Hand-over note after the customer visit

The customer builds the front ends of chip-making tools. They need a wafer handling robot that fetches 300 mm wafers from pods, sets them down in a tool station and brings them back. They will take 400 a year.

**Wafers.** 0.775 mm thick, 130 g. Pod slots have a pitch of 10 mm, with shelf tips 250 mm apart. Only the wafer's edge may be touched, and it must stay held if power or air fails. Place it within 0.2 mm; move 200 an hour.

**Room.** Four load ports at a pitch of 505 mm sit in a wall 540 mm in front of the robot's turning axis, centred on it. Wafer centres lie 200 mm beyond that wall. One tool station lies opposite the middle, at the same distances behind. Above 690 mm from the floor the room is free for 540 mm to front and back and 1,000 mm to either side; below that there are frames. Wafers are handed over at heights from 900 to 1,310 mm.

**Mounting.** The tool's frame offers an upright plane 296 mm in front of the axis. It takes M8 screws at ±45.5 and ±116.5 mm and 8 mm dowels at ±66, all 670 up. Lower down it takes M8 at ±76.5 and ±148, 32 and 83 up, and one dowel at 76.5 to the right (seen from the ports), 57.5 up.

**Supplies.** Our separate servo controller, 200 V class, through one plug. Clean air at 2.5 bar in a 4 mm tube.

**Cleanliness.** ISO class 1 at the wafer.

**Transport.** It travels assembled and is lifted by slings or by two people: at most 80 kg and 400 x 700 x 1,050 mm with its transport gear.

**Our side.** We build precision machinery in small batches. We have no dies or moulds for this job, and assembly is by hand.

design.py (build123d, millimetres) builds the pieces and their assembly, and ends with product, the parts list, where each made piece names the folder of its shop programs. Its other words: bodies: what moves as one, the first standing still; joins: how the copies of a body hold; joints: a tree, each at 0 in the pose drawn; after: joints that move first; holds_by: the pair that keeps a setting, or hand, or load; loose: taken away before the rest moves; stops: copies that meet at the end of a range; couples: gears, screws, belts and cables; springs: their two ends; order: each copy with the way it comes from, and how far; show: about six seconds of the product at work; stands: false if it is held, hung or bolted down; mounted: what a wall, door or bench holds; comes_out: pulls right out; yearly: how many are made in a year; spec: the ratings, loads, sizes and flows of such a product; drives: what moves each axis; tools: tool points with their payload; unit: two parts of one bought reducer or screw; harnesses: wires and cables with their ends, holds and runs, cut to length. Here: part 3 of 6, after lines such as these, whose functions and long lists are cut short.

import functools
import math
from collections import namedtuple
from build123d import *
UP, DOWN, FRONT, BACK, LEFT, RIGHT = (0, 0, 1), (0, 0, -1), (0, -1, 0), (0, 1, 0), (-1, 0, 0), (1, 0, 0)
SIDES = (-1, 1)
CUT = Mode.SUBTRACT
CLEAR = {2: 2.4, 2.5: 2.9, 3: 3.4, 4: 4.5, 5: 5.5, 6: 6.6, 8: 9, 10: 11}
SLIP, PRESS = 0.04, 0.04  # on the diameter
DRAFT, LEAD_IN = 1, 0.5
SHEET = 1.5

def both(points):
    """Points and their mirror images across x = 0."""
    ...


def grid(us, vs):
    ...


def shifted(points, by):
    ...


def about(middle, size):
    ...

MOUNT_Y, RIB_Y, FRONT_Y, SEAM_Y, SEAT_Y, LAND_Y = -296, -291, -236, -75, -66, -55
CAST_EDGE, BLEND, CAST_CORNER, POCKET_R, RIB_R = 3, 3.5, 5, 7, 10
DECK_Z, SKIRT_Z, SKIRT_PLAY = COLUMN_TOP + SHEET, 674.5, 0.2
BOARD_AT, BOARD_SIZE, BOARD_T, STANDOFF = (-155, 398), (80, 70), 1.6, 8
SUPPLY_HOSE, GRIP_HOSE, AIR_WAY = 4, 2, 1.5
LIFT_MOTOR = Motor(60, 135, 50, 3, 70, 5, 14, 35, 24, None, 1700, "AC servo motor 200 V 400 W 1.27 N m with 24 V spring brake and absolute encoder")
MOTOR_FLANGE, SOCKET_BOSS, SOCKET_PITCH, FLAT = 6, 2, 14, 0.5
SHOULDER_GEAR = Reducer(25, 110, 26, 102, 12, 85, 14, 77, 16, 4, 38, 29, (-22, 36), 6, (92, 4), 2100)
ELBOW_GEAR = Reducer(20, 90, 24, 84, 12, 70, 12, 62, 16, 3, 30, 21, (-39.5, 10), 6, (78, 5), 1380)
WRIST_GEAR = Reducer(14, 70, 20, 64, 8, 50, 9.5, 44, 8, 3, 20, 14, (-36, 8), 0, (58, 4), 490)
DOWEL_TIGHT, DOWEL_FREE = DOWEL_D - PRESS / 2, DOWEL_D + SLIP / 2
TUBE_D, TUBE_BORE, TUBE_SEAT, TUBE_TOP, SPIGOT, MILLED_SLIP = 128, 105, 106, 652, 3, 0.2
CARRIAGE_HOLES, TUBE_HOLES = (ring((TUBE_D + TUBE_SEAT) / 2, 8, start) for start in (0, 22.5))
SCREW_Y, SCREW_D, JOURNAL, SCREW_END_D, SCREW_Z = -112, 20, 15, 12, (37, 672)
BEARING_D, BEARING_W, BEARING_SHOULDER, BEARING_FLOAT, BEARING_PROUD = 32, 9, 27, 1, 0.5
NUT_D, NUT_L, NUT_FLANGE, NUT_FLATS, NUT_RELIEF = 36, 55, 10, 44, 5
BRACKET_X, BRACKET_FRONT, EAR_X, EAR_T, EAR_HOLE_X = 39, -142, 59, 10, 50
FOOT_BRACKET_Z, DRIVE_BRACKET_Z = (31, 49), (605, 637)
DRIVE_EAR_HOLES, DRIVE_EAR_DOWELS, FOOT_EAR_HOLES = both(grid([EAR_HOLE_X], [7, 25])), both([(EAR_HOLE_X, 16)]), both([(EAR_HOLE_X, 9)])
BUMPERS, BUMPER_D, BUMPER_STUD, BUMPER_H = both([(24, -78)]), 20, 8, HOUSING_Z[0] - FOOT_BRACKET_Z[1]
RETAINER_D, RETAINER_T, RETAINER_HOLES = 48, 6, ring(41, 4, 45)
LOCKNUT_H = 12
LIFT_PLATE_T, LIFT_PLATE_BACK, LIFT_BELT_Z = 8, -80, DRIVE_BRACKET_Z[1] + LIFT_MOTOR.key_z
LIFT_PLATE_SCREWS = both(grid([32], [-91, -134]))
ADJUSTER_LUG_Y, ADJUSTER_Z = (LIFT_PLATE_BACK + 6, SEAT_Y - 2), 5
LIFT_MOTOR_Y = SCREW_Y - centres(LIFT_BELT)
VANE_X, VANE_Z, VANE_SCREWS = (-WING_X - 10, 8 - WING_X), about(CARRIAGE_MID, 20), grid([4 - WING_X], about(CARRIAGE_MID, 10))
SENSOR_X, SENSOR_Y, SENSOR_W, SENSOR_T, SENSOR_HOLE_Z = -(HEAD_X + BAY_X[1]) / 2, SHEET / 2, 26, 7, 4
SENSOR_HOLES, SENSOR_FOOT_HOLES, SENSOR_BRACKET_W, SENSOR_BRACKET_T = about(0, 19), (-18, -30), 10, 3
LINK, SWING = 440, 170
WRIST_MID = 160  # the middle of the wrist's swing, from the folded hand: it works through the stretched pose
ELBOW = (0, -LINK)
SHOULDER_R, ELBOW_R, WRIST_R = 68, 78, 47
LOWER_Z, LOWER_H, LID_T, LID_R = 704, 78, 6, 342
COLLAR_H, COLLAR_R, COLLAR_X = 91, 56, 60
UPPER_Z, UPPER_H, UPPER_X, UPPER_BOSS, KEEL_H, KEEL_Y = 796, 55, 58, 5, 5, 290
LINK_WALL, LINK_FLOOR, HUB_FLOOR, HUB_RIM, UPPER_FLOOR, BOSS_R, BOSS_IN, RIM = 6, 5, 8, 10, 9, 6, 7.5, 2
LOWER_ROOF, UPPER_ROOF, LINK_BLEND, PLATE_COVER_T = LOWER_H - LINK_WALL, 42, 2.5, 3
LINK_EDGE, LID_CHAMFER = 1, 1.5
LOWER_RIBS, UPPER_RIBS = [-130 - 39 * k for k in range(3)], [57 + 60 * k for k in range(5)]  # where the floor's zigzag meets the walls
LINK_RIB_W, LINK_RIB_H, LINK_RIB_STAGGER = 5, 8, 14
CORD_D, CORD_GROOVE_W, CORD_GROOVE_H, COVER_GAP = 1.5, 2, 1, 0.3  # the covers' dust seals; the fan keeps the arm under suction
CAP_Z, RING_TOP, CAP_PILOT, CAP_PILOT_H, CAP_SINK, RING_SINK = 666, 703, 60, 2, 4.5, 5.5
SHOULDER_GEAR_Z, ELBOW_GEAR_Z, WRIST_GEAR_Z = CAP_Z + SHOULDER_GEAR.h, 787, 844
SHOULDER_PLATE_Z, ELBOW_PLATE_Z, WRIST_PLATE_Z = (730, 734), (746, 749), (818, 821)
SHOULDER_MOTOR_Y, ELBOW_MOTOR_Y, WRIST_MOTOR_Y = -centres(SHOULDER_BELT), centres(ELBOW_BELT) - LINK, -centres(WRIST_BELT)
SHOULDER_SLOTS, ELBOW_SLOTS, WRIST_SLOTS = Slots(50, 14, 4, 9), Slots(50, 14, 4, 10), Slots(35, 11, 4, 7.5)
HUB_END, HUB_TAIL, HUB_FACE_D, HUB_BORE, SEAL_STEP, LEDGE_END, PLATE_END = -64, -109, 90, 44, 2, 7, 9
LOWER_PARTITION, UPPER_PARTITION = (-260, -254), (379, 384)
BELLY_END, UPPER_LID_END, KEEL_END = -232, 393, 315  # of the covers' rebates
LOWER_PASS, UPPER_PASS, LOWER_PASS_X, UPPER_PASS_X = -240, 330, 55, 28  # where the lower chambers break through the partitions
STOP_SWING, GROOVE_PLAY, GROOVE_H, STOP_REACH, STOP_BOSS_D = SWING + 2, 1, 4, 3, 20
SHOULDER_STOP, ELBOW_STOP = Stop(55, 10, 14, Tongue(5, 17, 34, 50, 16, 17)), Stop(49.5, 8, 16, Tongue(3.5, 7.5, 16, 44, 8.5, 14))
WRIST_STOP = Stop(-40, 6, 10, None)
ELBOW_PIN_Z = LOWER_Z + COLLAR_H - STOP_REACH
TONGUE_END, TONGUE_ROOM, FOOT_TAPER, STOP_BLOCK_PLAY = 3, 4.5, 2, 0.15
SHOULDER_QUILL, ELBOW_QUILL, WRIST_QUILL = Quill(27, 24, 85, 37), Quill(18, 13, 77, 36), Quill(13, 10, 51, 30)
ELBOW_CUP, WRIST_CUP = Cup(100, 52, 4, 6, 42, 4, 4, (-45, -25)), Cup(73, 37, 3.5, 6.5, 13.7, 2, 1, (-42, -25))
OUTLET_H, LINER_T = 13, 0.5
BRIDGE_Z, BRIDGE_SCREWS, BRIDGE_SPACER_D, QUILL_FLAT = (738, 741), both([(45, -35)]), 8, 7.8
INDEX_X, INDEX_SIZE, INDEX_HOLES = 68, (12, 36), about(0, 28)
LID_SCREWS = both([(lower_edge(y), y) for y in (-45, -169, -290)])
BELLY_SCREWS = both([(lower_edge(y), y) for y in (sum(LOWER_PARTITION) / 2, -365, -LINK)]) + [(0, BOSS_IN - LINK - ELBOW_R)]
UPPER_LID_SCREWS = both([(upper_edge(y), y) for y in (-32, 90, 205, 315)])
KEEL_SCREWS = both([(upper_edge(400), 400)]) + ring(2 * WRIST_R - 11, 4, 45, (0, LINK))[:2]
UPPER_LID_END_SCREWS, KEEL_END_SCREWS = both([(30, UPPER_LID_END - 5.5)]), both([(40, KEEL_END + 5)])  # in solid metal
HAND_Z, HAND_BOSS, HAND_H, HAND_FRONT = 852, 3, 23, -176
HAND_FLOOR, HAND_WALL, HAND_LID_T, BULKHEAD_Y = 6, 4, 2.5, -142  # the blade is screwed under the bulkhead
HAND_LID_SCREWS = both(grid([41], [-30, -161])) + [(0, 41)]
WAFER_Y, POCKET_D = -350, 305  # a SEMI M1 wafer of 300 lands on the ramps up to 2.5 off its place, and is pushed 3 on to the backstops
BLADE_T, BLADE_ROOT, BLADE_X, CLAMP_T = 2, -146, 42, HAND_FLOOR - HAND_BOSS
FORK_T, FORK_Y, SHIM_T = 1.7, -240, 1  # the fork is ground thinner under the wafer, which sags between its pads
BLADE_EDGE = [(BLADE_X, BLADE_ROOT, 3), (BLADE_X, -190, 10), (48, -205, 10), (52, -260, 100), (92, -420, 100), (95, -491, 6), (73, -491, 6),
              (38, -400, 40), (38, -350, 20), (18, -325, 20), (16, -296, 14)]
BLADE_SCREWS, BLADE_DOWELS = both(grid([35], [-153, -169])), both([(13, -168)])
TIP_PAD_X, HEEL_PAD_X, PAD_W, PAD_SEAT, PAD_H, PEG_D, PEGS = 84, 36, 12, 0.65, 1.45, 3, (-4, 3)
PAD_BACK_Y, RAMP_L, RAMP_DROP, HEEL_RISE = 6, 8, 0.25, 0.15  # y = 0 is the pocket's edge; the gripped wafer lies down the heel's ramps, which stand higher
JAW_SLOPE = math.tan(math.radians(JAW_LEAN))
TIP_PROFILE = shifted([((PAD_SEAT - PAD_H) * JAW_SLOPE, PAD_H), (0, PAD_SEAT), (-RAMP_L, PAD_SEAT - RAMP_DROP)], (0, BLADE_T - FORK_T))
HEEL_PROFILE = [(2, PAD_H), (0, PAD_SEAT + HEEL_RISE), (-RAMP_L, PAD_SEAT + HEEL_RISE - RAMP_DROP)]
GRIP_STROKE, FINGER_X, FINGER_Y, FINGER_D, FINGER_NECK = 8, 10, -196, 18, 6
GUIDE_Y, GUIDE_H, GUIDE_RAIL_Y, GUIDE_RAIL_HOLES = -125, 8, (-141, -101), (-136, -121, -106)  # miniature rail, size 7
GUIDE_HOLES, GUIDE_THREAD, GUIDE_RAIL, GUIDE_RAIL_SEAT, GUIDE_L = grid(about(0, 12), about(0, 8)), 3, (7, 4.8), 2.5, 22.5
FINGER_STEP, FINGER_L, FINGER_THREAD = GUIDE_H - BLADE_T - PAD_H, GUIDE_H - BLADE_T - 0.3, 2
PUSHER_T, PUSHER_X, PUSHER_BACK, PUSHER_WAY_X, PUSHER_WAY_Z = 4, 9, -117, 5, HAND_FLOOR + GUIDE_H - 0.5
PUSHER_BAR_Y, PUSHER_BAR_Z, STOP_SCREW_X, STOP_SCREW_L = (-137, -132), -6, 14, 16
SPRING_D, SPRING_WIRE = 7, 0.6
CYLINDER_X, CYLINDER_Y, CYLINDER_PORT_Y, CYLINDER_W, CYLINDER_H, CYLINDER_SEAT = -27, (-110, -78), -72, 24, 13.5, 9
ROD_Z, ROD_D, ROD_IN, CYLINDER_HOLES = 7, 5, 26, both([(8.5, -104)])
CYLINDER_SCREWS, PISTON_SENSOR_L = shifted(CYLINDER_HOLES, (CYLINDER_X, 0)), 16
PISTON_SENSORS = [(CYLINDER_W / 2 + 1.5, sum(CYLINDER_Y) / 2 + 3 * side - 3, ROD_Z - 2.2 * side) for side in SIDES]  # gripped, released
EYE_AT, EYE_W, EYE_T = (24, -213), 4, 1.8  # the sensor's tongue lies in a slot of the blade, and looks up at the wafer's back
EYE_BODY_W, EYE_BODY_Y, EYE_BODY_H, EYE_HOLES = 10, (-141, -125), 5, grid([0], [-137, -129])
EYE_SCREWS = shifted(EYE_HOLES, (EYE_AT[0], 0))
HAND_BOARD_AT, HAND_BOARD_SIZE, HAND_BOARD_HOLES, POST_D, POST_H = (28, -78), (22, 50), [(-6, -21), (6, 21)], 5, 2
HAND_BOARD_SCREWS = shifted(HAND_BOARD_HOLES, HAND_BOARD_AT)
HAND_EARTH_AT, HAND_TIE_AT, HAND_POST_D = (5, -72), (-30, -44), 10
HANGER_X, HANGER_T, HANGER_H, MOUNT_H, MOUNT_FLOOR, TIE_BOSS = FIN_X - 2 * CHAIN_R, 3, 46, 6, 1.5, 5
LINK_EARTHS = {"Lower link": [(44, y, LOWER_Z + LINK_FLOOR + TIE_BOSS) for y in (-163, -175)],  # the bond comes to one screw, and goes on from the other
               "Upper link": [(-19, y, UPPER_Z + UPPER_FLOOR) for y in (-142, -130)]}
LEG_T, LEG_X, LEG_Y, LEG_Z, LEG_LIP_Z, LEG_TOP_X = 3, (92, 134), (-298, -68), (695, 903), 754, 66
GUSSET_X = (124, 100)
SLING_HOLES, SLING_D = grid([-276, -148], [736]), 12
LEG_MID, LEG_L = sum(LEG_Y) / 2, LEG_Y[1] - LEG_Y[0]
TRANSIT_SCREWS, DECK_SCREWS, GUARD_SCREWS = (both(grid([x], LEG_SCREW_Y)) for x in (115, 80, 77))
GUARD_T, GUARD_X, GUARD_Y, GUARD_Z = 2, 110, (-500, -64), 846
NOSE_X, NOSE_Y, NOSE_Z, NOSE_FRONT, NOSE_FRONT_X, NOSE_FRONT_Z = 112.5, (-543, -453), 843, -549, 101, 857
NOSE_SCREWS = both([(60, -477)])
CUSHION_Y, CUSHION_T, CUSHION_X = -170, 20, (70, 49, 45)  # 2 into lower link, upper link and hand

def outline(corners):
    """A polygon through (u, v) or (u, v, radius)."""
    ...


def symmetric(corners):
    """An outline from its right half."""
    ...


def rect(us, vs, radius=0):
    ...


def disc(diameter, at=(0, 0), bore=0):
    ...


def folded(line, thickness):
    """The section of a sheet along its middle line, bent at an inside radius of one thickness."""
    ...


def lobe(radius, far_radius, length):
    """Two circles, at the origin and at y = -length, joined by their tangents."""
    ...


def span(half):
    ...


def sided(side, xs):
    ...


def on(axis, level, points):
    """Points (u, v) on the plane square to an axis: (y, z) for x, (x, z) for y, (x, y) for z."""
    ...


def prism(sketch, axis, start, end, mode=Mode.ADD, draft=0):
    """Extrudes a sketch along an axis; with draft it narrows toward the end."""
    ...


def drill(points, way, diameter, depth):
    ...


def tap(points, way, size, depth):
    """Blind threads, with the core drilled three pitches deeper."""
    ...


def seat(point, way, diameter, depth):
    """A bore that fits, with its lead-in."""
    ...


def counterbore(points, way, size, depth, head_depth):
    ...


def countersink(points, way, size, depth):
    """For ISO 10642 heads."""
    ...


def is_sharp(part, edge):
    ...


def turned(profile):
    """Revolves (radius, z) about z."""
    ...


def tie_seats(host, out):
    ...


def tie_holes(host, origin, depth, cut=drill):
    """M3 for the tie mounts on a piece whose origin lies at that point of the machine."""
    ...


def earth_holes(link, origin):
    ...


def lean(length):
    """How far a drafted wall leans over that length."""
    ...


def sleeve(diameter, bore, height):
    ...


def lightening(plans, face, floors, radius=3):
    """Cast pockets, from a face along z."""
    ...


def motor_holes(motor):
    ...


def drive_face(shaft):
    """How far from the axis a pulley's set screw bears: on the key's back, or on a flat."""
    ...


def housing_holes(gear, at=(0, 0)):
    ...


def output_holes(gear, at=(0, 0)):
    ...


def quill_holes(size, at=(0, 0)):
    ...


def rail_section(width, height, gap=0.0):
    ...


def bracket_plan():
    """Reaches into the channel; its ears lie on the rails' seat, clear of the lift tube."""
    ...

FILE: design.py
def make_drive_bracket():
    height = DRIVE_BRACKET_Z[1] - DRIVE_BRACKET_Z[0]
    with BuildPart() as part:
        prism(bracket_plan(), "z", 0, height)
        prism(rect(span(10), ADJUSTER_LUG_Y, 2), "z", height, height + 2 * ADJUSTER_Z)  # the adjuster's head pushes the motor plate off this lug
        drill([(0, ADJUSTER_LUG_Y[1], height + ADJUSTER_Z)], FRONT, 4, ADJUSTER_LUG_Y[1] - ADJUSTER_LUG_Y[0])
        seat((0, SCREW_Y, height), DOWN, BEARING_D, 2 * BEARING_W - BEARING_PROUD)
        drill([(0, SCREW_Y, height)], DOWN, BEARING_SHOULDER, height)
        drill(on("y", SEAT_Y, DRIVE_EAR_HOLES), BACK, CLEAR[6], EAR_T)
        drill(on("y", SEAT_Y, DRIVE_EAR_DOWELS), BACK, DOWEL_FREE, EAR_T)
        tap(on("z", height, shifted(RETAINER_HOLES, (0, SCREW_Y))), DOWN, 3, 8)
        tap(on("z", height, LIFT_PLATE_SCREWS), DOWN, 5, 12)
        tap(on("z", 0, BUMPERS), UP, 5, 10)
        drill([(0, SCREW_Y, 0)], UP, NUT_D + 2, NUT_RELIEF)  # takes the ball nut while the bumpers give
    return part.part


def make_bearing_retainer():
    with BuildPart() as part:
        prism(disc(RETAINER_D, bore=BEARING_SHOULDER), "z", 0, RETAINER_T)
        chamfer(part.edges().filter_by(GeomType.CIRCLE), 0.3)
        drill(on("z", 0, RETAINER_HOLES), UP, CLEAR[3], RETAINER_T)
    return part.part


def make_lock_nut():
    with BuildPart() as part:
        prism(disc(20), "z", 0, 2)
        prism(disc(25), "z", 2, LOCKNUT_H)
        for side in SIDES:
            prism(rect(sided(side, (11, 13)), span(10)), "z", RETAINER_T, LOCKNUT_H, CUT)
        Hole(JOURNAL / 2)
    return part.part


def make_lift_motor_plate():
    with BuildPart() as part:
        with BuildSketch():
            add(rect(span(BRACKET_X), (LIFT_MOTOR_Y - 32, LIFT_PLATE_BACK), 4))
            with Locations((0, LIFT_MOTOR_Y)):
                Circle(LIFT_MOTOR.pilot / 2, mode=CUT)
            with Locations((0, SCREW_Y)):
                SlotCenterToCenter(4, RETAINER_D + 1, rotation=90, mode=CUT)
            with Locations(*LIFT_PLATE_SCREWS):
                SlotCenterToCenter(4, CLEAR[5], rotation=90, mode=CUT)
        extrude(amount=LIFT_PLATE_T)
        drill(on("z", 0, shifted(motor_holes(LIFT_MOTOR), (0, LIFT_MOTOR_Y))), UP, LIFT_MOTOR.screw, LIFT_PLATE_T)
    return part.part


def make_bumper():
    with BuildPart() as part:
        turned([(0, -BUMPER_STUD), (2.5, -BUMPER_STUD), (2.5, 0), (BUMPER_D / 2, 0), (BUMPER_D / 2, BUMPER_H, 2), (0, BUMPER_H)])
    return part.part


def make_home_vane():
    with BuildPart() as part:
        prism(rect(VANE_X, VANE_Z, 2), "y", 0, SHEET)
        drill(on("y", 0, VANE_SCREWS), BACK, CLEAR[3], SHEET)
    return part.part


def make_slot_sensor():
    """About the middle between its screws; its fork opens toward +x."""
    half = SENSOR_W / 2
    fork = Rot(Z=-90) * Pos(Y=-SENSOR_HOLE_Z) * symmetric([(half, 0), (half, 8), (7, 8), (7, 22), (2.5, 22), (2.5, 11)])
    with BuildPart() as part:
        prism(fork, "z", *about(0, SENSOR_T))
        drill(on("z", -SENSOR_T / 2, grid([0], SENSOR_HOLES)), UP, CLEAR[3], SENSOR_T)
    return part.part


def make_sensor_bracket():
    """Reaches back from the land of the left rear cover; z = 0 is the level of the sensor's beam."""
    foot, shelf = LAND_Y + SENSOR_BRACKET_T / 2, -(SENSOR_T + SENSOR_BRACKET_T) / 2
    with BuildPart() as part:
        prism(folded([(foot, SENSOR_FOOT_HOLES[1] - 5), (foot, shelf), (SENSOR_Y + SENSOR_HOLES[1] + 5, shelf)], SENSOR_BRACKET_T), "x", *about(0, SENSOR_BRACKET_W))
        drill(on("z", -SENSOR_T / 2, shifted(grid([0], SENSOR_HOLES), (0, SENSOR_Y))), DOWN, 3, SENSOR_BRACKET_T)
        drill(on("y", LAND_Y, grid([0], SENSOR_FOOT_HOLES)), BACK, CLEAR[3], SENSOR_BRACKET_T)
    return part.part


# ================================================================ arm
def make_tube_cap():
    height = CAP_Z - TUBE_TOP
    with BuildPart() as part:
        prism(disc(TUBE_D), "z", 0, height)
        prism(disc(TUBE_SEAT - SLIP), "z", -SPIGOT, 0)
        prism(disc(CAP_PILOT - SLIP), "z", height, height + CAP_PILOT_H)
        chamfer(part.edges().group_by(Axis.Z)[0] + part.edges().group_by(Axis.Z)[-1], LEAD_IN)
        Hole(SHOULDER_QUILL.d / 2)
        tap(on("z", -SPIGOT, quill_holes(SHOULDER_QUILL)), UP, 3, 6)
        counterbore(on("z", height, TUBE_HOLES), DOWN, 4, height, CAP_SINK)
        tap(on("z", height, housing_holes(SHOULDER_GEAR)), DOWN, 4, 9.5)
    return part.part


def make_shoulder_ring():
    """Clamps the reducer on the cap and carries the seal; z = 0 bears on the reducer."""
    gear, top = SHOULDER_GEAR, RING_TOP - SHOULDER_GEAR_Z
    seal_r, seal_z, lip_r = gear.seal[0] / 2, top - gear.seal[1], (gear.output + SEAL_STEP) / 2
    with BuildPart() as part:
        turned([(gear.d / 2, 0.3 - gear.h, LEAD_IN), (TUBE_D / 2, 0.3 - gear.h), (TUBE_D / 2, top, 0.5), (seal_r, top, LEAD_IN),
                (seal_r, seal_z), (lip_r, seal_z), (lip_r, 0), (gear.d / 2, 0)])
        counterbore(on("z", top, housing_holes(gear)), DOWN, 4, top, RING_SINK)
        drill([(0, SHOULDER_STOP.y, top)], DOWN, stop_hole(SHOULDER_STOP), SHOULDER_STOP.length)
    return part.part


def lower_plan(inset=0):
    return lobe(SHOULDER_R - inset, ELBOW_R - inset, LINK)


def blunt_plan(half_width, far_y, far_radius, inset=0, corner_r=CAST_CORNER):
    """About the elbow: blunt in front, flush with the lower link's end, and round about (0, far_y)."""
    half, nose = half_width - inset, ELBOW_R - inset
    corner = Vector(half, -math.sqrt(nose**2 - half**2))
    reach, radius = corner - Vector(0, far_y), far_radius - inset
    turn = math.atan2(reach.Y, reach.X) + math.acos(radius / reach.length)
    corners, tangents = both([(corner.X, corner.Y)]), both([(radius * math.cos(turn), far_y + radius * math.sin(turn))])
    with BuildSketch() as sketch:
        with BuildLine():
            ThreePointArc(corners[0], (0, -nose), corners[1])
            Line(corners[1], tangents[1])
            ThreePointArc(tangents[1], (0, far_y + radius), tangents[0])
            Line(tangents[0], corners[0])
        make_face()
        fillet(sketch.vertices().group_by(Axis.Y)[0], corner_r)
    return sketch.sketch


def upper_plan(inset=0, corner_r=CAST_CORNER):
    return blunt_plan(UPPER_X, LINK, WRIST_R, inset, corner_r)


def chamber(plan, ys, bosses=(), boss_r=BOSS_R, corner=CAST_CORNER):
    """The part of a plan between two y, less the screw bosses, with its corners rounded."""
    with BuildSketch() as sketch:
        add(plan)
        add(rect(span(100), ys), mode=Mode.INTERSECT)
        for boss in bosses:
            add(disc(2 * boss_r, boss), mode=CUT)
        ends = [v for v in sketch.vertices() if min(abs(v.Y - y) for y in ys) < 1e-4]
        roots = [v for v in sketch.vertices() if plan.wire().distance_to(v) < 1e-4 and any(abs(math.dist((v.X, v.Y), b) - boss_r) < 1e-4 for b in bosses)]
        fillet(ends + roots, corner)
    return sketch.sketch


def stop_hole(stop):
    return stop.d - PRESS / 2


def stop_track(stop, at=(0, 0)):
    """The groove in which a stop pin runs: all round if a block reaches into it; the light wrist stops on the land between its ends."""
    width = stop.d + GROOVE_PLAY
    if stop.tongue:
        return disc(2 * stop.y + width, at, 2 * stop.y - width)
    with BuildSketch() as sketch:
        with BuildLine(mode=Mode.PRIVATE) as line:
            CenterArc(at, abs(stop.y), math.copysign(90, stop.y) + WRIST_MID - STOP_SWING, 2 * STOP_SWING)
        SlotArc(line.edge(), width)
    return sketch.sketch


def stop_foot(tongue):
    """The right half's corners; y = 0 lies on the pin's circle, and y points away from the joint."""
    back = tongue.length + tongue.foot_l
    return [(tongue.foot_w / 2, tongue.length, 2.5), (tongue.foot_w / 2, back - FOOT_TAPER, 2.5), (tongue.root / 2, back, 10)]


def stop_block_holes(tongue):
    return both([(tongue.screw_x, tongue.length + (tongue.foot_l - 1) / 2)])


def stop_block_screws(stop, at=(0, 0)):
    return [(at[0] + x, at[1] - stop.y - y) for x, y in stop_block_holes(stop.tongue)]


def stop_block_place(stop, at=(0, 0)):
    return Pos(at[0], at[1] - stop.y) * Rot(Z=180)


def stop_block_pocket(stop, at=(0, 0)):
    """Holds the foot like a key, and leaves the tongue room to bend."""
    with BuildSketch() as sketch:
        offset(symmetric(stop_foot(stop.tongue)), STOP_BLOCK_PLAY)
        add(rect(span(stop.tongue.root / 2 + TONGUE_ROOM), (-TONGUE_END, stop.tongue.length + 3), 2.5))
    return stop_block_place(stop, at) * sketch.sketch


def stop_seat(stop, at, face, way):
    """The pin's groove, and the block's pocket and threads."""
    floor = face + way[2] * GROOVE_H
    prism(stop_track(stop, at), "z", face, floor, CUT)
    prism(stop_block_pocket(stop, at), "z", face, floor, CUT)
    tap(on("z", floor, stop_block_screws(stop, at)), way, 2.5, 5)


def stop_block(tongue):
    """Annealed stainless steel. The tongue bears the drive's peak torque; at a crash it bends aside, takes up the blow at a force that the pin's seat bears, and is changed."""
    end = (tongue.tip - (tongue.root - tongue.tip) * TONGUE_END / tongue.length) / 2
    with BuildPart() as part:
        prism(symmetric([(end, -TONGUE_END, 1), (tongue.root / 2, tongue.length, 2), *stop_foot(tongue)]), "z", -GROOVE_H, 0)
        countersink(on("z", 0, stop_block_holes(tongue)), DOWN, 2.5, GROOVE_H)
    return part.part


def make_shoulder_stop_block():
    """The drive pushes with 1.8 kN; the stretched arm at full speed, 24 J with its drive, bends it by 8 at 4.4 kN."""
    return stop_block(SHOULDER_STOP.tongue)


def make_elbow_stop_block():
    """The drive pushes with 0.9 kN; the 12 J of a full-speed swing bend it by 7 at 3 kN."""
    return stop_block(ELBOW_STOP.tongue)


def stop_pin(stop):
    with BuildPart() as part:
        prism(disc(stop.d), "z", 0, stop.length)
        chamfer(part.edges().filter_by(GeomType.CIRCLE), 0.3)
    return part.part


def ledges(slots, motor_y, reach=ELBOW_R, to=None):
    """Along both walls, for a motor plate; they may run on to a partition."""
    start, end = about(motor_y, 2 * (slots.y + LEDGE_END))
    return [rect(sided(side, (slots.x - slots.screw - 1.5, reach)), (start, to or end), CAST_EDGE) for side in SIDES]


def leave_ledges(part, plans, floor, level):
    for plan in plans:
        prism(plan, "z", floor, level, CUT, DRAFT)
        fillet(part.edges(Select.NEW).filter_by_position(Axis.Z, *about((floor + level) / 2, 2)), CAST_EDGE)


def leave_tie_bosses(host, origin):
    for spot in (Vector(point) - Vector(origin) for point in tie_seats(host, UP)):
        prism(disc(16, (spot.X, spot.Y)), "z", spot.Z - TIE_BOSS, spot.Z, CUT, DRAFT)


def floor_ribs(stations, half, floor):
    """A zigzag from wall to wall; the ribs' ends are staggered, so that no two meet."""
    section = symmetric([(LINK_RIB_W / 2 + 2 * lean(LINK_RIB_H), 0), (LINK_RIB_W / 2, LINK_RIB_H, 2)])
    with BuildPart() as part:
        for k, (start, end) in enumerate(zip(stations, stations[1:])):
            way = Vector(-2 * half * (-1) ** k, end - start - math.copysign(LINK_RIB_STAGGER, end - start))
            extrude(Plane((0, (start + end) / 2, floor), x_dir=Vector(UP).cross(way), z_dir=way) * section, way.length, both=True)
    return part.part


def slot_screws(slots, motor_y):
    return grid(span(slots.x), about(motor_y, 2 * slots.y))


def reducer_seat(gear, y, face, top):
    """Takes a reducer from below, and its seal from above."""
    drill([(0, y, face)], DOWN, gear.d, gear.h)
    drill([(0, y, face)], UP, gear.output + SEAL_STEP, top - face)
    seat((0, y, top), DOWN, *gear.seal)
    drill(on("z", face, housing_holes(gear, (0, y))), UP, gear.screw, top - face)


# The outer walls of the covers' grooves, and of their rebates.
def lower_lid_plan(inset=0.0):
    return chamber(lower_plan(RIM + inset), (LOWER_PARTITION[0] + RIM + inset, LINK), corner=CAST_CORNER - inset)


def belly_plan(inset=0.0):
    return chamber(lower_plan(RIM + inset), (-2 * LINK, BELLY_END - inset), corner=CAST_CORNER - inset)


def upper_lid_plan(inset=0.0):
    return chamber(upper_plan(RIM + inset, CAST_CORNER - inset), (-LINK, UPPER_LID_END - inset), corner=CAST_CORNER - inset)


def keel_plan(inset=0.0):
    return chamber(upper_plan(RIM - 1 + inset), (KEEL_END + inset, 2 * LINK), corner=CAST_CORNER - inset)


def cord_groove(plan, face, way):
    prism(plan() - plan(CORD_GROOVE_W), "z", face, face + way * CORD_GROOVE_H, CUT)


def cover_seal(plan, way):
    """Drawn free, on the floor of its groove; z = 0 is the face that the cover bears on."""
    line = (Pos(Z=way * (CORD_GROOVE_H - CORD_D / 2)) * plan(CORD_GROOVE_W / 2)).wire()
    with BuildPart() as part:
        with BuildSketch(Plane(line @ 0, z_dir=line % 0)):
            Circle(CORD_D / 2)
        sweep(path=line)
    return part.part


def collar_plan(inset=0):
    return blunt_plan(COLLAR_X, 0, COLLAR_R, inset)


# The links' cast chambers; "beyond" runs them on past the finished faces.
def shoulder_room(beyond=0):
    """The floor is thicker in the hub, over the stop block, and over the elbow cover's rebate."""
    sill, ramp = BELLY_END + LINK_FLOOR, 2 * LINK_FLOOR
    floor = outline([(-LINK, 0), (LINK, 0), (LINK, HUB_RIM), (HUB_END, HUB_RIM, LINK), (HUB_TAIL, HUB_FLOOR, RIB_R), (HUB_TAIL - ramp, LINK_FLOOR, RIB_R),
                     (sill + ramp, LINK_FLOOR, RIB_R), (sill, HUB_FLOOR, RIB_R), (-LINK, HUB_FLOOR)])
    with BuildPart() as part:
        prism(chamber(lower_plan(LINK_WALL), (LOWER_PARTITION[1], LINK), LID_SCREWS + BELLY_SCREWS), "z", LOWER_H + beyond, 1, draft=DRAFT)
        prism(floor, "x", *span(ELBOW_R), CUT)
        add(floor_ribs(LOWER_RIBS, SHOULDER_R, LINK_FLOOR), mode=CUT)
        fillet(part.edges(Select.NEW).filter_by(lambda edge: edge.center().Z > LINK_FLOOR + 1), CAST_EDGE)
        leave_ledges(part, ledges(SHOULDER_SLOTS, SHOULDER_MOTOR_Y), LINK_FLOOR, SHOULDER_PLATE_Z[0] - LOWER_Z)
        (x, back, _), (_, front, _) = LINK_EARTHS["Lower link"]
        prism(rect(about(x, 14), (front - 7, back + 7), 6), "z", LINK_FLOOR, LINK_FLOOR + TIE_BOSS, CUT, DRAFT)  # the earth screws' boss
        fillet([edge for edge in part.edges() if edge.bounding_box().max.Z < HUB_RIM + 0.5 and is_sharp(part, edge)], LINK_BLEND)
    return part.part

def elbow_room(beyond=0):
    """With the harness's pass under the partition."""
    with BuildPart() as part:
        prism(chamber(lower_plan(LINK_WALL), (-2 * LINK, LOWER_PARTITION[0]), BELLY_SCREWS), "z", -beyond, LOWER_ROOF, draft=DRAFT)
        leave_ledges(part, ledges(ELBOW_SLOTS, ELBOW_MOTOR_Y, to=LOWER_PARTITION[1]), LOWER_ROOF, ELBOW_PLATE_Z[1] - LOWER_Z)
        fillet(part.edges().group_by(Axis.Z)[-1], LINK_BLEND)
        prism(rect(span(LOWER_PASS_X), (LOWER_PARTITION[0] - 10, LOWER_PASS), 6), "z", -beyond, 34, draft=DRAFT)
    return part.part


def wrist_motor_room(beyond=0):
    with BuildPart() as part:
        prism(chamber(upper_plan(LINK_WALL - 1), (-LINK, UPPER_PARTITION[0]), UPPER_LID_SCREWS), "z", UPPER_H + beyond, UPPER_FLOOR, draft=DRAFT)
        add(floor_ribs(UPPER_RIBS, WRIST_R, UPPER_FLOOR), mode=CUT)
        fillet(part.edges(Select.NEW).filter_by(lambda edge: edge.center().Z > UPPER_FLOOR + 1), CAST_EDGE)
        leave_tie_bosses("Upper link", (*ELBOW, UPPER_Z))
        prism(disc(STOP_BOSS_D, (0, ELBOW_STOP.y)), "z", UPPER_FLOOR, ELBOW_PIN_Z + ELBOW_STOP.length - UPPER_Z, CUT, DRAFT)
        fillet(part.edges().group_by(Axis.Z)[0], LINK_BLEND)
        for ledge in ledges(WRIST_SLOTS, LINK + WRIST_MOTOR_Y):
            prism(ledge, "z", UPPER_FLOOR, WRIST_PLATE_Z[0] - UPPER_Z, CUT, DRAFT)
    return part.part


def wrist_room(beyond=0):
    """With the pass for belt and harness, which lays the motor's pulley open from below."""
    with BuildPart() as part:
        add(lightening([chamber(upper_plan(LINK_WALL - 1), (UPPER_PARTITION[1], 2 * LINK), KEEL_SCREWS, 4.5)], -KEEL_H - beyond, [UPPER_ROOF], LINK_BLEND))
        prism(rect(span(UPPER_PASS_X), (UPPER_PASS, UPPER_PARTITION[1] + 10), 5), "z", -KEEL_H - beyond, 21, draft=DRAFT)
    return part.part


def make_lower_link():
    """An S in section: the shoulder's chamber opens upward and the elbow's downward."""
    with BuildPart() as part:
        prism(lower_plan(), "z", 0, LOWER_H)
        fillet(part.edges().group_by(Axis.Z)[0], LINK_EDGE)
        prism(Pos(ELBOW) * collar_plan(), "z", LOWER_H, COLLAR_H)
        add(shoulder_room(), mode=CUT)
        add(elbow_room(), mode=CUT)
        # motor plates and harness
        tap(on("z", SHOULDER_PLATE_Z[0] - LOWER_Z, slot_screws(SHOULDER_SLOTS, SHOULDER_MOTOR_Y)), DOWN, SHOULDER_SLOTS.screw, SHOULDER_SLOTS.depth)
        tap(on("z", ELBOW_PLATE_Z[1] - LOWER_Z, slot_screws(ELBOW_SLOTS, ELBOW_MOTOR_Y)), UP, ELBOW_SLOTS.screw, ELBOW_SLOTS.depth)
        earth_holes("Lower link", (0, 0, LOWER_Z))
        # shoulder hub
        seat((0, 0, 0), UP, SHOULDER_GEAR.output, SHOULDER_GEAR_Z + SHOULDER_GEAR.output_h - LOWER_Z)
        drill([(0, 0, 0)], UP, HUB_BORE, HUB_FLOOR)
        drill([(0, 0, HUB_FLOOR)], UP, HUB_FACE_D, HUB_RIM - HUB_FLOOR)
        drill(on("z", 0, output_holes(SHOULDER_GEAR)), UP, CLEAR[4], HUB_FLOOR)
        stop_seat(SHOULDER_STOP, (0, 0), 0, UP)
        # elbow seat
        reducer_seat(ELBOW_GEAR, -LINK, ELBOW_GEAR_Z - LOWER_Z, COLLAR_H)
        stop_seat(ELBOW_STOP, ELBOW, COLLAR_H, DOWN)
        tap(on("z", LOWER_ROOF, shifted(BRIDGE_SCREWS, ELBOW)), UP, 4, 8)
        # covers and index plate
        prism(belly_plan(), "z", 0, PLATE_COVER_T, CUT)
        cord_groove(belly_plan, PLATE_COVER_T, 1)
        tap(on("z", PLATE_COVER_T, BELLY_SCREWS), UP, 4, 8)
        cord_groove(lower_lid_plan, LOWER_H, -1)
        tap(on("z", LOWER_H, LID_SCREWS), DOWN, 4, 8)
        drill([(INDEX_X, y - LINK, LOWER_H) for y in INDEX_HOLES], DOWN, 3, LINK_WALL + LINK_BLEND)
    return part.part


def make_lower_link_lid():
    with BuildPart() as part:
        with BuildSketch():
            add(lower_plan())
            Circle(LID_R, mode=Mode.INTERSECT)
        extrude(amount=LID_T)
        chamfer(part.edges().group_by(Axis.Z)[-1], LID_CHAMFER)
        countersink(on("z", LID_T, LID_SCREWS), DOWN, 4, LID_T)
    return part.part


def make_elbow_cover():
    with BuildPart() as part:
        prism(belly_plan(COVER_GAP), "z", 0, PLATE_COVER_T)
        drill(on("z", 0, BELLY_SCREWS), UP, CLEAR[4], PLATE_COVER_T)
    return part.part


def make_index_plate():
    """Its notch takes the gauge that zeroes the elbow's encoder."""
    with BuildPart() as part:
        prism(rect(about(0, INDEX_SIZE[0]), about(0, INDEX_SIZE[1]), 2), "z", 0, SHEET)
        prism(rect((2, INDEX_SIZE[0]), span(2)), "z", 0, SHEET, CUT)
        drill([(0, y, 0) for y in INDEX_HOLES], UP, CLEAR[3], SHEET)
    return part.part


def make_upper_link():
    """About the elbow. The motor's chamber opens upward and the wrist's downward."""
    with BuildPart() as part:
        prism(upper_plan(), "z", -KEEL_H, UPPER_H)
        fillet(part.edges().group_by(Axis.Z)[-1], LINK_EDGE)
        prism(rect(span(ELBOW_R), (-LINK, KEEL_Y)), "z", -KEEL_H, UPPER_BOSS, CUT)
        prism(upper_plan() & collar_plan(), "z", 0, UPPER_BOSS)
        add(wrist_motor_room(), mode=CUT)
        add(wrist_room(), mode=CUT)
        # motor plate and harness
        tap(on("z", WRIST_PLATE_Z[0] - UPPER_Z, slot_screws(WRIST_SLOTS, LINK + WRIST_MOTOR_Y)), DOWN, WRIST_SLOTS.screw, WRIST_SLOTS.depth)
        tie_holes("Upper link", (*ELBOW, UPPER_Z), 5, tap)
        earth_holes("Upper link", (*ELBOW, UPPER_Z))
        # elbow hub
        seat((0, 0, 0), UP, ELBOW_GEAR.output, ELBOW_GEAR_Z + ELBOW_GEAR.output_h - UPPER_Z)
        drill([(0, 0, 0)], UP, ELBOW_QUILL.d, UPPER_FLOOR)
        drill(on("z", 0, output_holes(ELBOW_GEAR)), UP, CLEAR[3], UPPER_FLOOR)
        drill(on("z", 0, quill_holes(ELBOW_QUILL)), UP, 3, UPPER_FLOOR)
        drill([(0, ELBOW_STOP.y, 0)], UP, stop_hole(ELBOW_STOP), ELBOW_STOP.length)
        # wrist seat
        reducer_seat(WRIST_GEAR, LINK, WRIST_GEAR_Z - UPPER_Z, UPPER_H)
        prism(stop_track(WRIST_STOP, (0, LINK)), "z", UPPER_H - GROOVE_H, UPPER_H, CUT)
        # covers
        prism(upper_lid_plan(), "z", UPPER_H - PLATE_COVER_T, UPPER_H, CUT)
        cord_groove(upper_lid_plan, UPPER_H - PLATE_COVER_T, -1)
        tap(on("z", UPPER_H - PLATE_COVER_T, UPPER_LID_SCREWS + UPPER_LID_END_SCREWS), DOWN, 3, 6)
        prism(keel_plan(), "z", -KEEL_H, PLATE_COVER_T - KEEL_H, CUT)
        cord_groove(keel_plan, PLATE_COVER_T - KEEL_H, 1)
        tap(on("z", PLATE_COVER_T - KEEL_H, KEEL_SCREWS + KEEL_END_SCREWS), UP, 2.5, 7)
    return part.part


def make_upper_link_lid():
    with BuildPart() as part:
        prism(upper_lid_plan(COVER_GAP), "z", 0, PLATE_COVER_T)
        countersink(on("z", PLATE_COVER_T, UPPER_LID_SCREWS + UPPER_LID_END_SCREWS), DOWN, 3, PLATE_COVER_T)
    return part.part


def make_wrist_cover():
    with BuildPart() as part:
        prism(keel_plan(COVER_GAP), "z", 0, PLATE_COVER_T)
        countersink(on("z", 0, KEEL_SCREWS + KEEL_END_SCREWS), UP, 2.5, PLATE_COVER_T)
    return part.part


# ================================================================ hand, about the wrist axis
def hand_plan(inset=0.0, front=HAND_FRONT):
    with BuildSketch() as sketch:
        Circle(WRIST_R - inset)
        add(rect(span(WRIST_R - inset), (front, 0)))
    return sketch.sketch


def hand_room():
    """With a bay in the bulkhead, through which the wafer sensor's tongue reaches the blade."""
    with BuildSketch() as sketch:
        add(chamber(hand_plan(HAND_WALL), (BULKHEAD_Y, LINK), HAND_LID_SCREWS, 4))
        add(rect(about(EYE_AT[0], EYE_W + 3), (BLADE_ROOT - 5, BULKHEAD_Y + 5), 3))
    return sketch.sketch


def blade_seat():
    return rect(span(BLADE_X + 0.5), (HAND_FRONT - 10, BLADE_ROOT + 0.5), 3.5)


def make_hand_case():
    rim, seat_top = HAND_H - HAND_LID_T, HAND_FLOOR + BLADE_T + SHIM_T
    with BuildPart() as part:
        prism(disc(2 * WRIST_R), "z", 0, HAND_BOSS)
        prism(hand_plan(), "z", HAND_BOSS, rim)
        prism(hand_room(), "z", HAND_FLOOR, rim, CUT)
        # wrist hub
        seat((0, 0, 0), UP, WRIST_GEAR.output, WRIST_GEAR_Z + WRIST_GEAR.output_h - HAND_Z)
        drill([(0, 0, 0)], UP, WRIST_QUILL.d, HAND_FLOOR)
        drill(on("z", 0, output_holes(WRIST_GEAR)), UP, CLEAR[3], HAND_FLOOR)
        drill(on("z", 0, quill_holes(WRIST_QUILL)), UP, 3, HAND_FLOOR)
        drill([(0, WRIST_STOP.y, 0)], UP, stop_hole(WRIST_STOP), HAND_FLOOR)
        # the blade's seat opens downward, so that a blade is changed with the case shut
        prism(blade_seat(), "z", HAND_BOSS, seat_top, CUT)
        drill(on("z", seat_top, BLADE_SCREWS), UP, 3, rim)
        drill(on("z", seat_top, BLADE_DOWELS), UP, 3 - PRESS / 2, rim)
        # gripper, sensor, board, earth, tie mount and lid
        prism(rect(span(PUSHER_WAY_X), (HAND_FRONT, BULKHEAD_Y)), "z", PUSHER_WAY_Z, rim, CUT)
        drill(on("z", HAND_BOSS, CYLINDER_SCREWS), UP, 3, HAND_FLOOR - HAND_BOSS)
        drill(on("z", HAND_BOSS, grid([0], GUIDE_RAIL_HOLES) + EYE_SCREWS), UP, 2, HAND_FLOOR - HAND_BOSS)
        drill(on("z", HAND_BOSS, HAND_BOARD_SCREWS), UP, 2.5, HAND_FLOOR - HAND_BOSS)
        for post in (HAND_EARTH_AT, HAND_TIE_AT):
            prism(disc(HAND_POST_D, post), "z", HAND_FLOOR, HAND_FLOOR + POST_H)
            drill([(*post, HAND_BOSS)], UP, 3, HAND_FLOOR)
        tap(on("z", rim, HAND_LID_SCREWS), DOWN, 2.5, 7)
    return part.part


def make_hand_lid():
    with BuildPart() as part:
        prism(hand_plan(), "z", 0, HAND_LID_T)
        countersink(on("z", HAND_LID_T, HAND_LID_SCREWS), DOWN, 2.5, HAND_LID_T)
    return part.part


def make_lid_liner():
    """Shuts the wrist's cup."""
    return sleeve(WRIST_CUP.d, 0, LINER_T)


def pad_places(x, end):
    """Two pads on the wafer's edge, each with its own y pointing away from the wafer's centre."""
    y = end * math.sqrt(POCKET_D**2 / 4 - x**2)
    return [Pos(side * x, WAFER_Y + y) * Rot(Z=math.degrees(math.atan2(-side * x, y))) for side in SIDES]


def blade_plan():
    with BuildSketch() as sketch:
        add(symmetric(BLADE_EDGE))
        add(rect(about(EYE_AT[0], EYE_W + 1), (EYE_AT[1] - EYE_W - 1, 0), 2), mode=CUT)  # the wafer sensor's slot
    return sketch.sketch


def make_blade():
    """A flat wafer clears it by 0.48 at rest, and by 0.35 with the lift at half a g."""
    pegs = [(place * Pos(0, y)).position for place in pad_places(TIP_PAD_X, -1) + pad_places(HEEL_PAD_X, 1) for y in PEGS]
    with BuildPart() as part:
        prism(blade_plan(), "z", 0, BLADE_T)
        prism(rect(span(POCKET_D), (WAFER_Y - POCKET_D, FORK_Y)), "z", FORK_T, BLADE_T, CUT)
        drill(on("z", 0, BLADE_SCREWS), UP, CLEAR[3], BLADE_T)
        drill(on("z", 0, BLADE_DOWELS), UP, 3.1, BLADE_T)
        drill(pegs, UP, PEG_D, BLADE_T)
    return part.part


def rest_pad(profile, blade_t):
    with BuildPart() as part:
        prism(outline([(profile[-1][0], 0), (PAD_BACK_Y, 0), (PAD_BACK_Y, profile[0][1]), *profile]), "x", *about(0, PAD_W))
        for y in PEGS:
            prism(disc(PEG_D - 0.1, (0, y)), "z", 0, 0.2 - blade_t)
    return part.part


def make_tip_pad():
    """A ramp of 2 degrees touches only the wafer's edge; the backstop is the fixed finger, and stands higher than the wafer."""
    return rest_pad(TIP_PROFILE, FORK_T)


def make_heel_pad():
    return rest_pad(HEEL_PROFILE, BLADE_T)


def clamp_plan():
    return rect(span(BLADE_X), (HAND_FRONT, BLADE_ROOT), 3)


def shim_plan():
    with BuildSketch() as sketch:
        add(clamp_plan())
        with Locations(*BLADE_SCREWS):
            Circle(CLEAR[3] / 2, mode=CUT)
        for x, y in BLADE_DOWELS:  # it slides in from the front, past the dowels
            add(rect(about(x, CLEAR[3]), (y - CLEAR[3], 0), 1.5), mode=CUT)
    return sketch.sketch


def make_blade_shim():
    """Levels the blade on its whole seat: it is ground to a wedge to suit each robot, and 0.01 over its length moves the tips by 0.1."""
    with BuildPart() as part:
        prism(shim_plan(), "z", 0, SHIM_T)
    return part.part


def make_blade_clamp():
    """Presses blade and shim up into their seat, flush with the case's underside."""
    with BuildPart() as part:
        prism(clamp_plan(), "z", 0, CLAMP_T)
        countersink(on("z", 0, BLADE_SCREWS), UP, 3, CLAMP_T)
    return part.part


def make_grip_rail():
    with BuildPart() as part:
        prism(rail_section(*GUIDE_RAIL), "y", *GUIDE_RAIL_Y)
        drill(on("z", 0, grid([0], GUIDE_RAIL_HOLES)), UP, CLEAR[2], GUIDE_RAIL[1])
        drill(on("z", GUIDE_RAIL_SEAT, grid([0], GUIDE_RAIL_HOLES)), UP, 4.2, GUIDE_RAIL[1])
    return part.part


def make_grip_block():
    with BuildPart() as part:
        prism(rect(about(0, 17), (1.5, GUIDE_H)), "y", *about(0, GUIDE_L))
        prism(rail_section(*GUIDE_RAIL, 0.05), "y", *about(0, GUIDE_L), CUT)
        drill(on("z", GUIDE_H, GUIDE_HOLES), DOWN, 2, GUIDE_THREAD)
    return part.part


def make_pusher():
    """z = 0 lies on the guide block. A bar for the rod and the stop screw, a stem, and a head for the fingers."""
    (bar_front, bar_back), head_x, head_y = PUSHER_BAR_Y, FINGER_X + 3, about(FINGER_Y, 5)
    wings = {-1: 5 - CYLINDER_X, 1: STOP_SCREW_X + 4}
    left, right = ([(side * x, *rest) for x, *rest in ((head_x, head_y[0], 2), (head_x, head_y[1], 2), (4, head_y[1], 2), (4, bar_front, 2), (end, bar_front),
                                                       (end, bar_back), (PUSHER_X, bar_back, 1.6), (PUSHER_X, PUSHER_BACK))] for side, end in wings.items())
    with BuildPart() as part:
        prism(outline(right + left[::-1]), "z", 0, PUSHER_T)
        for side, end in wings.items():
            prism(rect(sided(side, (PUSHER_X, end)), PUSHER_BAR_Y), "z", PUSHER_BAR_Z, 0)
        drill(on("y", bar_back, grid([CYLINDER_X, STOP_SCREW_X], [ROD_Z - GUIDE_H])), FRONT, 3, bar_back - bar_front)
        drill(on("z", 0, shifted(GUIDE_HOLES, (0, GUIDE_Y)) + both([(FINGER_X, FINGER_Y)])), UP, CLEAR[2], PUSHER_T)
    return part.part


def finger_profile():
    rim = FINGER_D / 2
    return [(FINGER_NECK / 2, 0), (FINGER_NECK / 2, FINGER_STEP), (rim, FINGER_STEP), (rim - (FINGER_L - FINGER_STEP) * JAW_SLOPE, FINGER_L)]


def make_pusher_finger():
    """Hangs from the pusher; only its disc, which is no higher than the pads, reaches in between two wafers."""
    with BuildPart() as part:
        turned([(FINGER_THREAD / 2, 0), *finger_profile(), (FINGER_THREAD / 2, FINGER_L)])
    return part.part


def make_grip_spring():
    """Round the cylinder's rod; it shuts the grip with 7.6 to 5.4 N, and bears on a wafer with 5.9."""
    return sleeve(SPRING_D, SPRING_D - 2 * SPRING_WIRE, math.dist(*SPRING_ENDS))


def make_grip_cylinder():
    with BuildPart() as part:
        prism(rect(about(0, CYLINDER_W), (0, CYLINDER_H), 1), "y", *CYLINDER_Y)
        prism(disc(6, (0, ROD_Z), GRIP_HOSE), "y", CYLINDER_Y[1], CYLINDER_PORT_Y)
        for x, y, z in PISTON_SENSORS:
            prism(disc(4, (x, z)), "y", *about(y, PISTON_SENSOR_L))
        drill([(0, CYLINDER_Y[0], ROD_Z)], BACK, ROD_D + 0.1, ROD_IN)
        drill([(0, CYLINDER_Y[1], ROD_Z)], FRONT, AIR_WAY, ROD_IN)
        counterbore(on("z", CYLINDER_H, CYLINDER_HOLES), DOWN, 3, CYLINDER_H, CYLINDER_H - CYLINDER_SEAT)
    return part.part


def make_grip_rod():
    with BuildPart() as part:
        prism(disc(ROD_D), "y", PUSHER_BAR_Y[1], CYLINDER_Y[0] + ROD_IN - GRIP_STROKE)
        prism(disc(3), "y", *PUSHER_BAR_Y)
    return part.part


def make_wafer_sensor():
    """A wafer on the ramps lies 0.8 over its window; one that is still on its shelf is out of range."""
    with BuildPart() as part:
        prism(rect(about(0, EYE_BODY_W), EYE_BODY_Y, 1), "z", 0, EYE_BODY_H)
        prism(rect(about(0, EYE_W), (EYE_AT[1] - 3, EYE_BODY_Y[0] + 2), 1.5), "z", 0, EYE_T)
        drill([(0, EYE_AT[1], EYE_T)], DOWN, 2.5, 0.1)
        drill(on("z", 0, EYE_HOLES), UP, CLEAR[2], EYE_BODY_H)
    return part.part


def make_hand_board():
    with BuildPart() as part:
        prism(rect(about(0, HAND_BOARD_SIZE[0]), about(0, HAND_BOARD_SIZE[1]), 2), "z", 0, BOARD_T)
        drill(on("z", 0, HAND_BOARD_HOLES), UP, 2.7, BOARD_T)
    return part.part


# ================================================================ shipping bracket
def make_leg():
    """The right one, about its middle in y: a wall with a top flange and two gussets; z = 0 stands on its foot."""
    half, height, flat = LEG_T / 2, LEG_Z[1] - LEG_Z[0] - LEG_T, LEG_L / 2 - 2 * LEG_T
    wall, root, gusset_top = LEG_X[0] + half, LEG_X[0] + 2 * LEG_T + 0.5, height - 3 * LEG_T
    with BuildPart() as part:
        prism(folded([(LEG_TOP_X, height - half), (wall, height - half), (wall, 0)], LEG_T), "y", *span(flat))
        for end in SIDES:
            middle = end * (LEG_L / 2 - half)
            prism(folded([(wall, end * (flat - 1)), (wall, middle), (root, middle)], LEG_T), "z", 0, gusset_top)
            prism(outline([(root, 0), (GUSSET_X[0], 0), (GUSSET_X[1], gusset_top), (root, gusset_top)]), "y", *about(middle, LEG_T))
        drill(on("z", height, shifted(GUARD_SCREWS[2:], (0, -LEG_MID))), DOWN, CLINCH[5][0], LEG_T)
    return part.part


def bracket_foot(side):
    """An angle with sling holes in its lip; z = 0 is its underside."""
    half, lip = LEG_T / 2, LEG_LIP_Z - LEG_Z[0]
    outer = side * (LEG_X[1] - half)
    with BuildPart() as part:
        prism(folded([(side * (LEG_X[0] - LEG_T), half), (outer, half), (outer, lip)], LEG_T), "y", *LEG_Y)
        fillet(part.edges().filter_by(Axis.X).group_by(Axis.Z)[-1], 12)
        drill(on("x", side * LEG_X[1], shifted(SLING_HOLES, (0, -LEG_Z[0]))), (-side, 0, 0), SLING_D, LEG_T)
        drill(on("z", 0, [p for p in TRANSIT_SCREWS if p[0] * side > 0]), UP, CLEAR[8], LEG_T)
    return part.part


def make_left_foot():
    return bracket_foot(-1)


def make_right_foot():
    return bracket_foot(1)


def make_leg_spacer():
    return sleeve(18, CLEAR[8], LEG_Z[0] - DECK_Z)


def make_transit_pad():
    """Foam on a leg's wall, which keeps the unbraked arm from swinging in transit; about its middle in y."""
    levels = (LOWER_Z, UPPER_Z, HAND_Z + HAND_BOSS, HAND_Z + HAND_H)
    steps = [corner for x, low, high in zip(CUSHION_X, levels, levels[1:]) for corner in ((x, low, 3), (x, high))]
    with BuildPart() as part:
        prism(outline([(LEG_X[0], levels[0]), *steps, (LEG_X[0], levels[-1])]), "y", *about(0, CUSHION_T))
    return part.part


def make_hand_guard():
    """z = 0 lies on the legs."""
    x, drop = GUARD_X - GUARD_T / 2, GUARD_Z - LEG_Z[1]
    with BuildPart() as part:
        prism(folded([(-x, drop), (-x, GUARD_T / 2), (x, GUARD_T / 2), (x, drop)], GUARD_T), "y", *GUARD_Y)
        fillet(part.edges().filter_by(Axis.X).group_by(Axis.Z)[0], 10)
        drill(on("z", 0, GUARD_SCREWS), UP, CLEAR[5], GUARD_T)
        drill(on("z", 0, NOSE_SCREWS), UP, CLINCH[5][0], GUARD_T)
    return part.part


def make_guard_nose():
    """Slides on the guard to suit the hand's length; z = 0 lies on the guard."""
    half, top = GUARD_T / 2, LEG_Z[1] + GUARD_T
    x, lip = NOSE_X - half, NOSE_Z - top + half
    with BuildPart() as part:
        prism(folded([(-NOSE_FRONT_X, lip), (-x, lip), (-x, half), (x, half), (x, lip), (NOSE_FRONT_X, lip)], GUARD_T), "y", *NOSE_Y)
        prism(folded([(NOSE_Y[0], half), (NOSE_FRONT + half, half), (NOSE_FRONT + half, NOSE_FRONT_Z - top)], GUARD_T), "x", *span(NOSE_FRONT_X))
        fillet(part.edges().filter_by(Axis.Y).filter_by_position(Axis.Y, NOSE_FRONT, NOSE_FRONT + GUARD_T).group_by(Axis.Z)[0], 8)
        for hole_x, hole_y in NOSE_SCREWS:
            prism(rect(about(hole_x, CLEAR[5]), about(hole_y, 30), 2.5), "z", 0, GUARD_T, CUT)
    return part.part


# ================================================================ fasteners
CAP_HEAD = {2: 3.8, 2.5: 4.5, 3: 5.5, 4: 7, 5: 8.5, 6: 10, 8: 13}
HEX_HEAD = {4: 2.8}
CLINCH = {4: (5.4, 7.9), 5: (6.4, 8.7)}  # shank, body
WASHERS = {4: (9, 4.3, 0.8), 5: (10, 5.3, 1)}


def screw_sizes(standard):
    kind, size = standard.split(" M")
    return (kind, *map(float, size.split("x")))


def screw(standard):
    kind, d, length = screw_sizes(standard)
    top = {"ISO4762": d, "ISO7380": 0.55 * d}.get(kind, 0)
    with BuildPart() as part:
        prism(disc(d), "z", -length, 0)
        if kind == "ISO4762":
            prism(disc(CAP_HEAD[d]), "z", 0, top)
        elif kind == "ISO10642":
            turned([(0, 0), (0, -0.62 * d), (d / 2, -0.62 * d), (1.12 * d, 0)])
        elif kind == "ISO7380":
            with BuildSketch(Plane.XZ):
                with BuildLine():
                    Polyline((0.4 * d, top), (0, top), (0, 0), (0.95 * d, 0), (0.95 * d, 0.08 * d))
                    RadiusArc((0.4 * d, top), (0.95 * d, 0.08 * d), 1.1 * d)
                make_face()
            revolve(axis=Axis.Z)
        with BuildSketch(Plane.XY.offset(top)):
            RegularPolygon({"ISO4762": 0.4, "ISO4026": 0.25, "ISO4017": 0.875}.get(kind, 0.3) * d, 6, major_radius=False)
        if kind == "ISO4017":
            extrude(amount=HEX_HEAD[d])
        else:
            extrude(amount=-0.45 * d, mode=CUT)
    return part.part


def hex_nut(size, flats, height):
    with BuildPart() as part:
        with BuildSketch():
            RegularPolygon(flats / 2, 6, major_radius=False)
            Circle(size / 2, mode=CUT)
        extrude(amount=height)
    return part.part


def clinch_nut(size):
    with BuildPart() as part:
        prism(disc(CLINCH[size][0], bore=size), "z", -0.9, 0)
        prism(disc(CLINCH[size][1], bore=size), "z", 0, 2)
    return part.part


def seats(axis, level, points, out):
    """Where heads bear, and the way they look."""
    return [(point, out) for point in on(axis, level, points)]


def flanks(x, points):
    return seats("x", -x, points, LEFT) + seats("x", x, points, RIGHT)


def set_seat(shaft, y, z, length, ways=(RIGHT,)):
    return [(Vector(0, y, z) + Vector(way) * (drive_face(shaft) + length), way) for way in ways]


def motor_seats(motor, y, face, out):
    return seats("z", face + out[2] * MOTOR_FLANGE, shifted(motor_holes(motor), (0, y)), out)


COVER_SCREW, SHEET_SCREW = "ISO7380 M5x10", "ISO7380 M5x6"
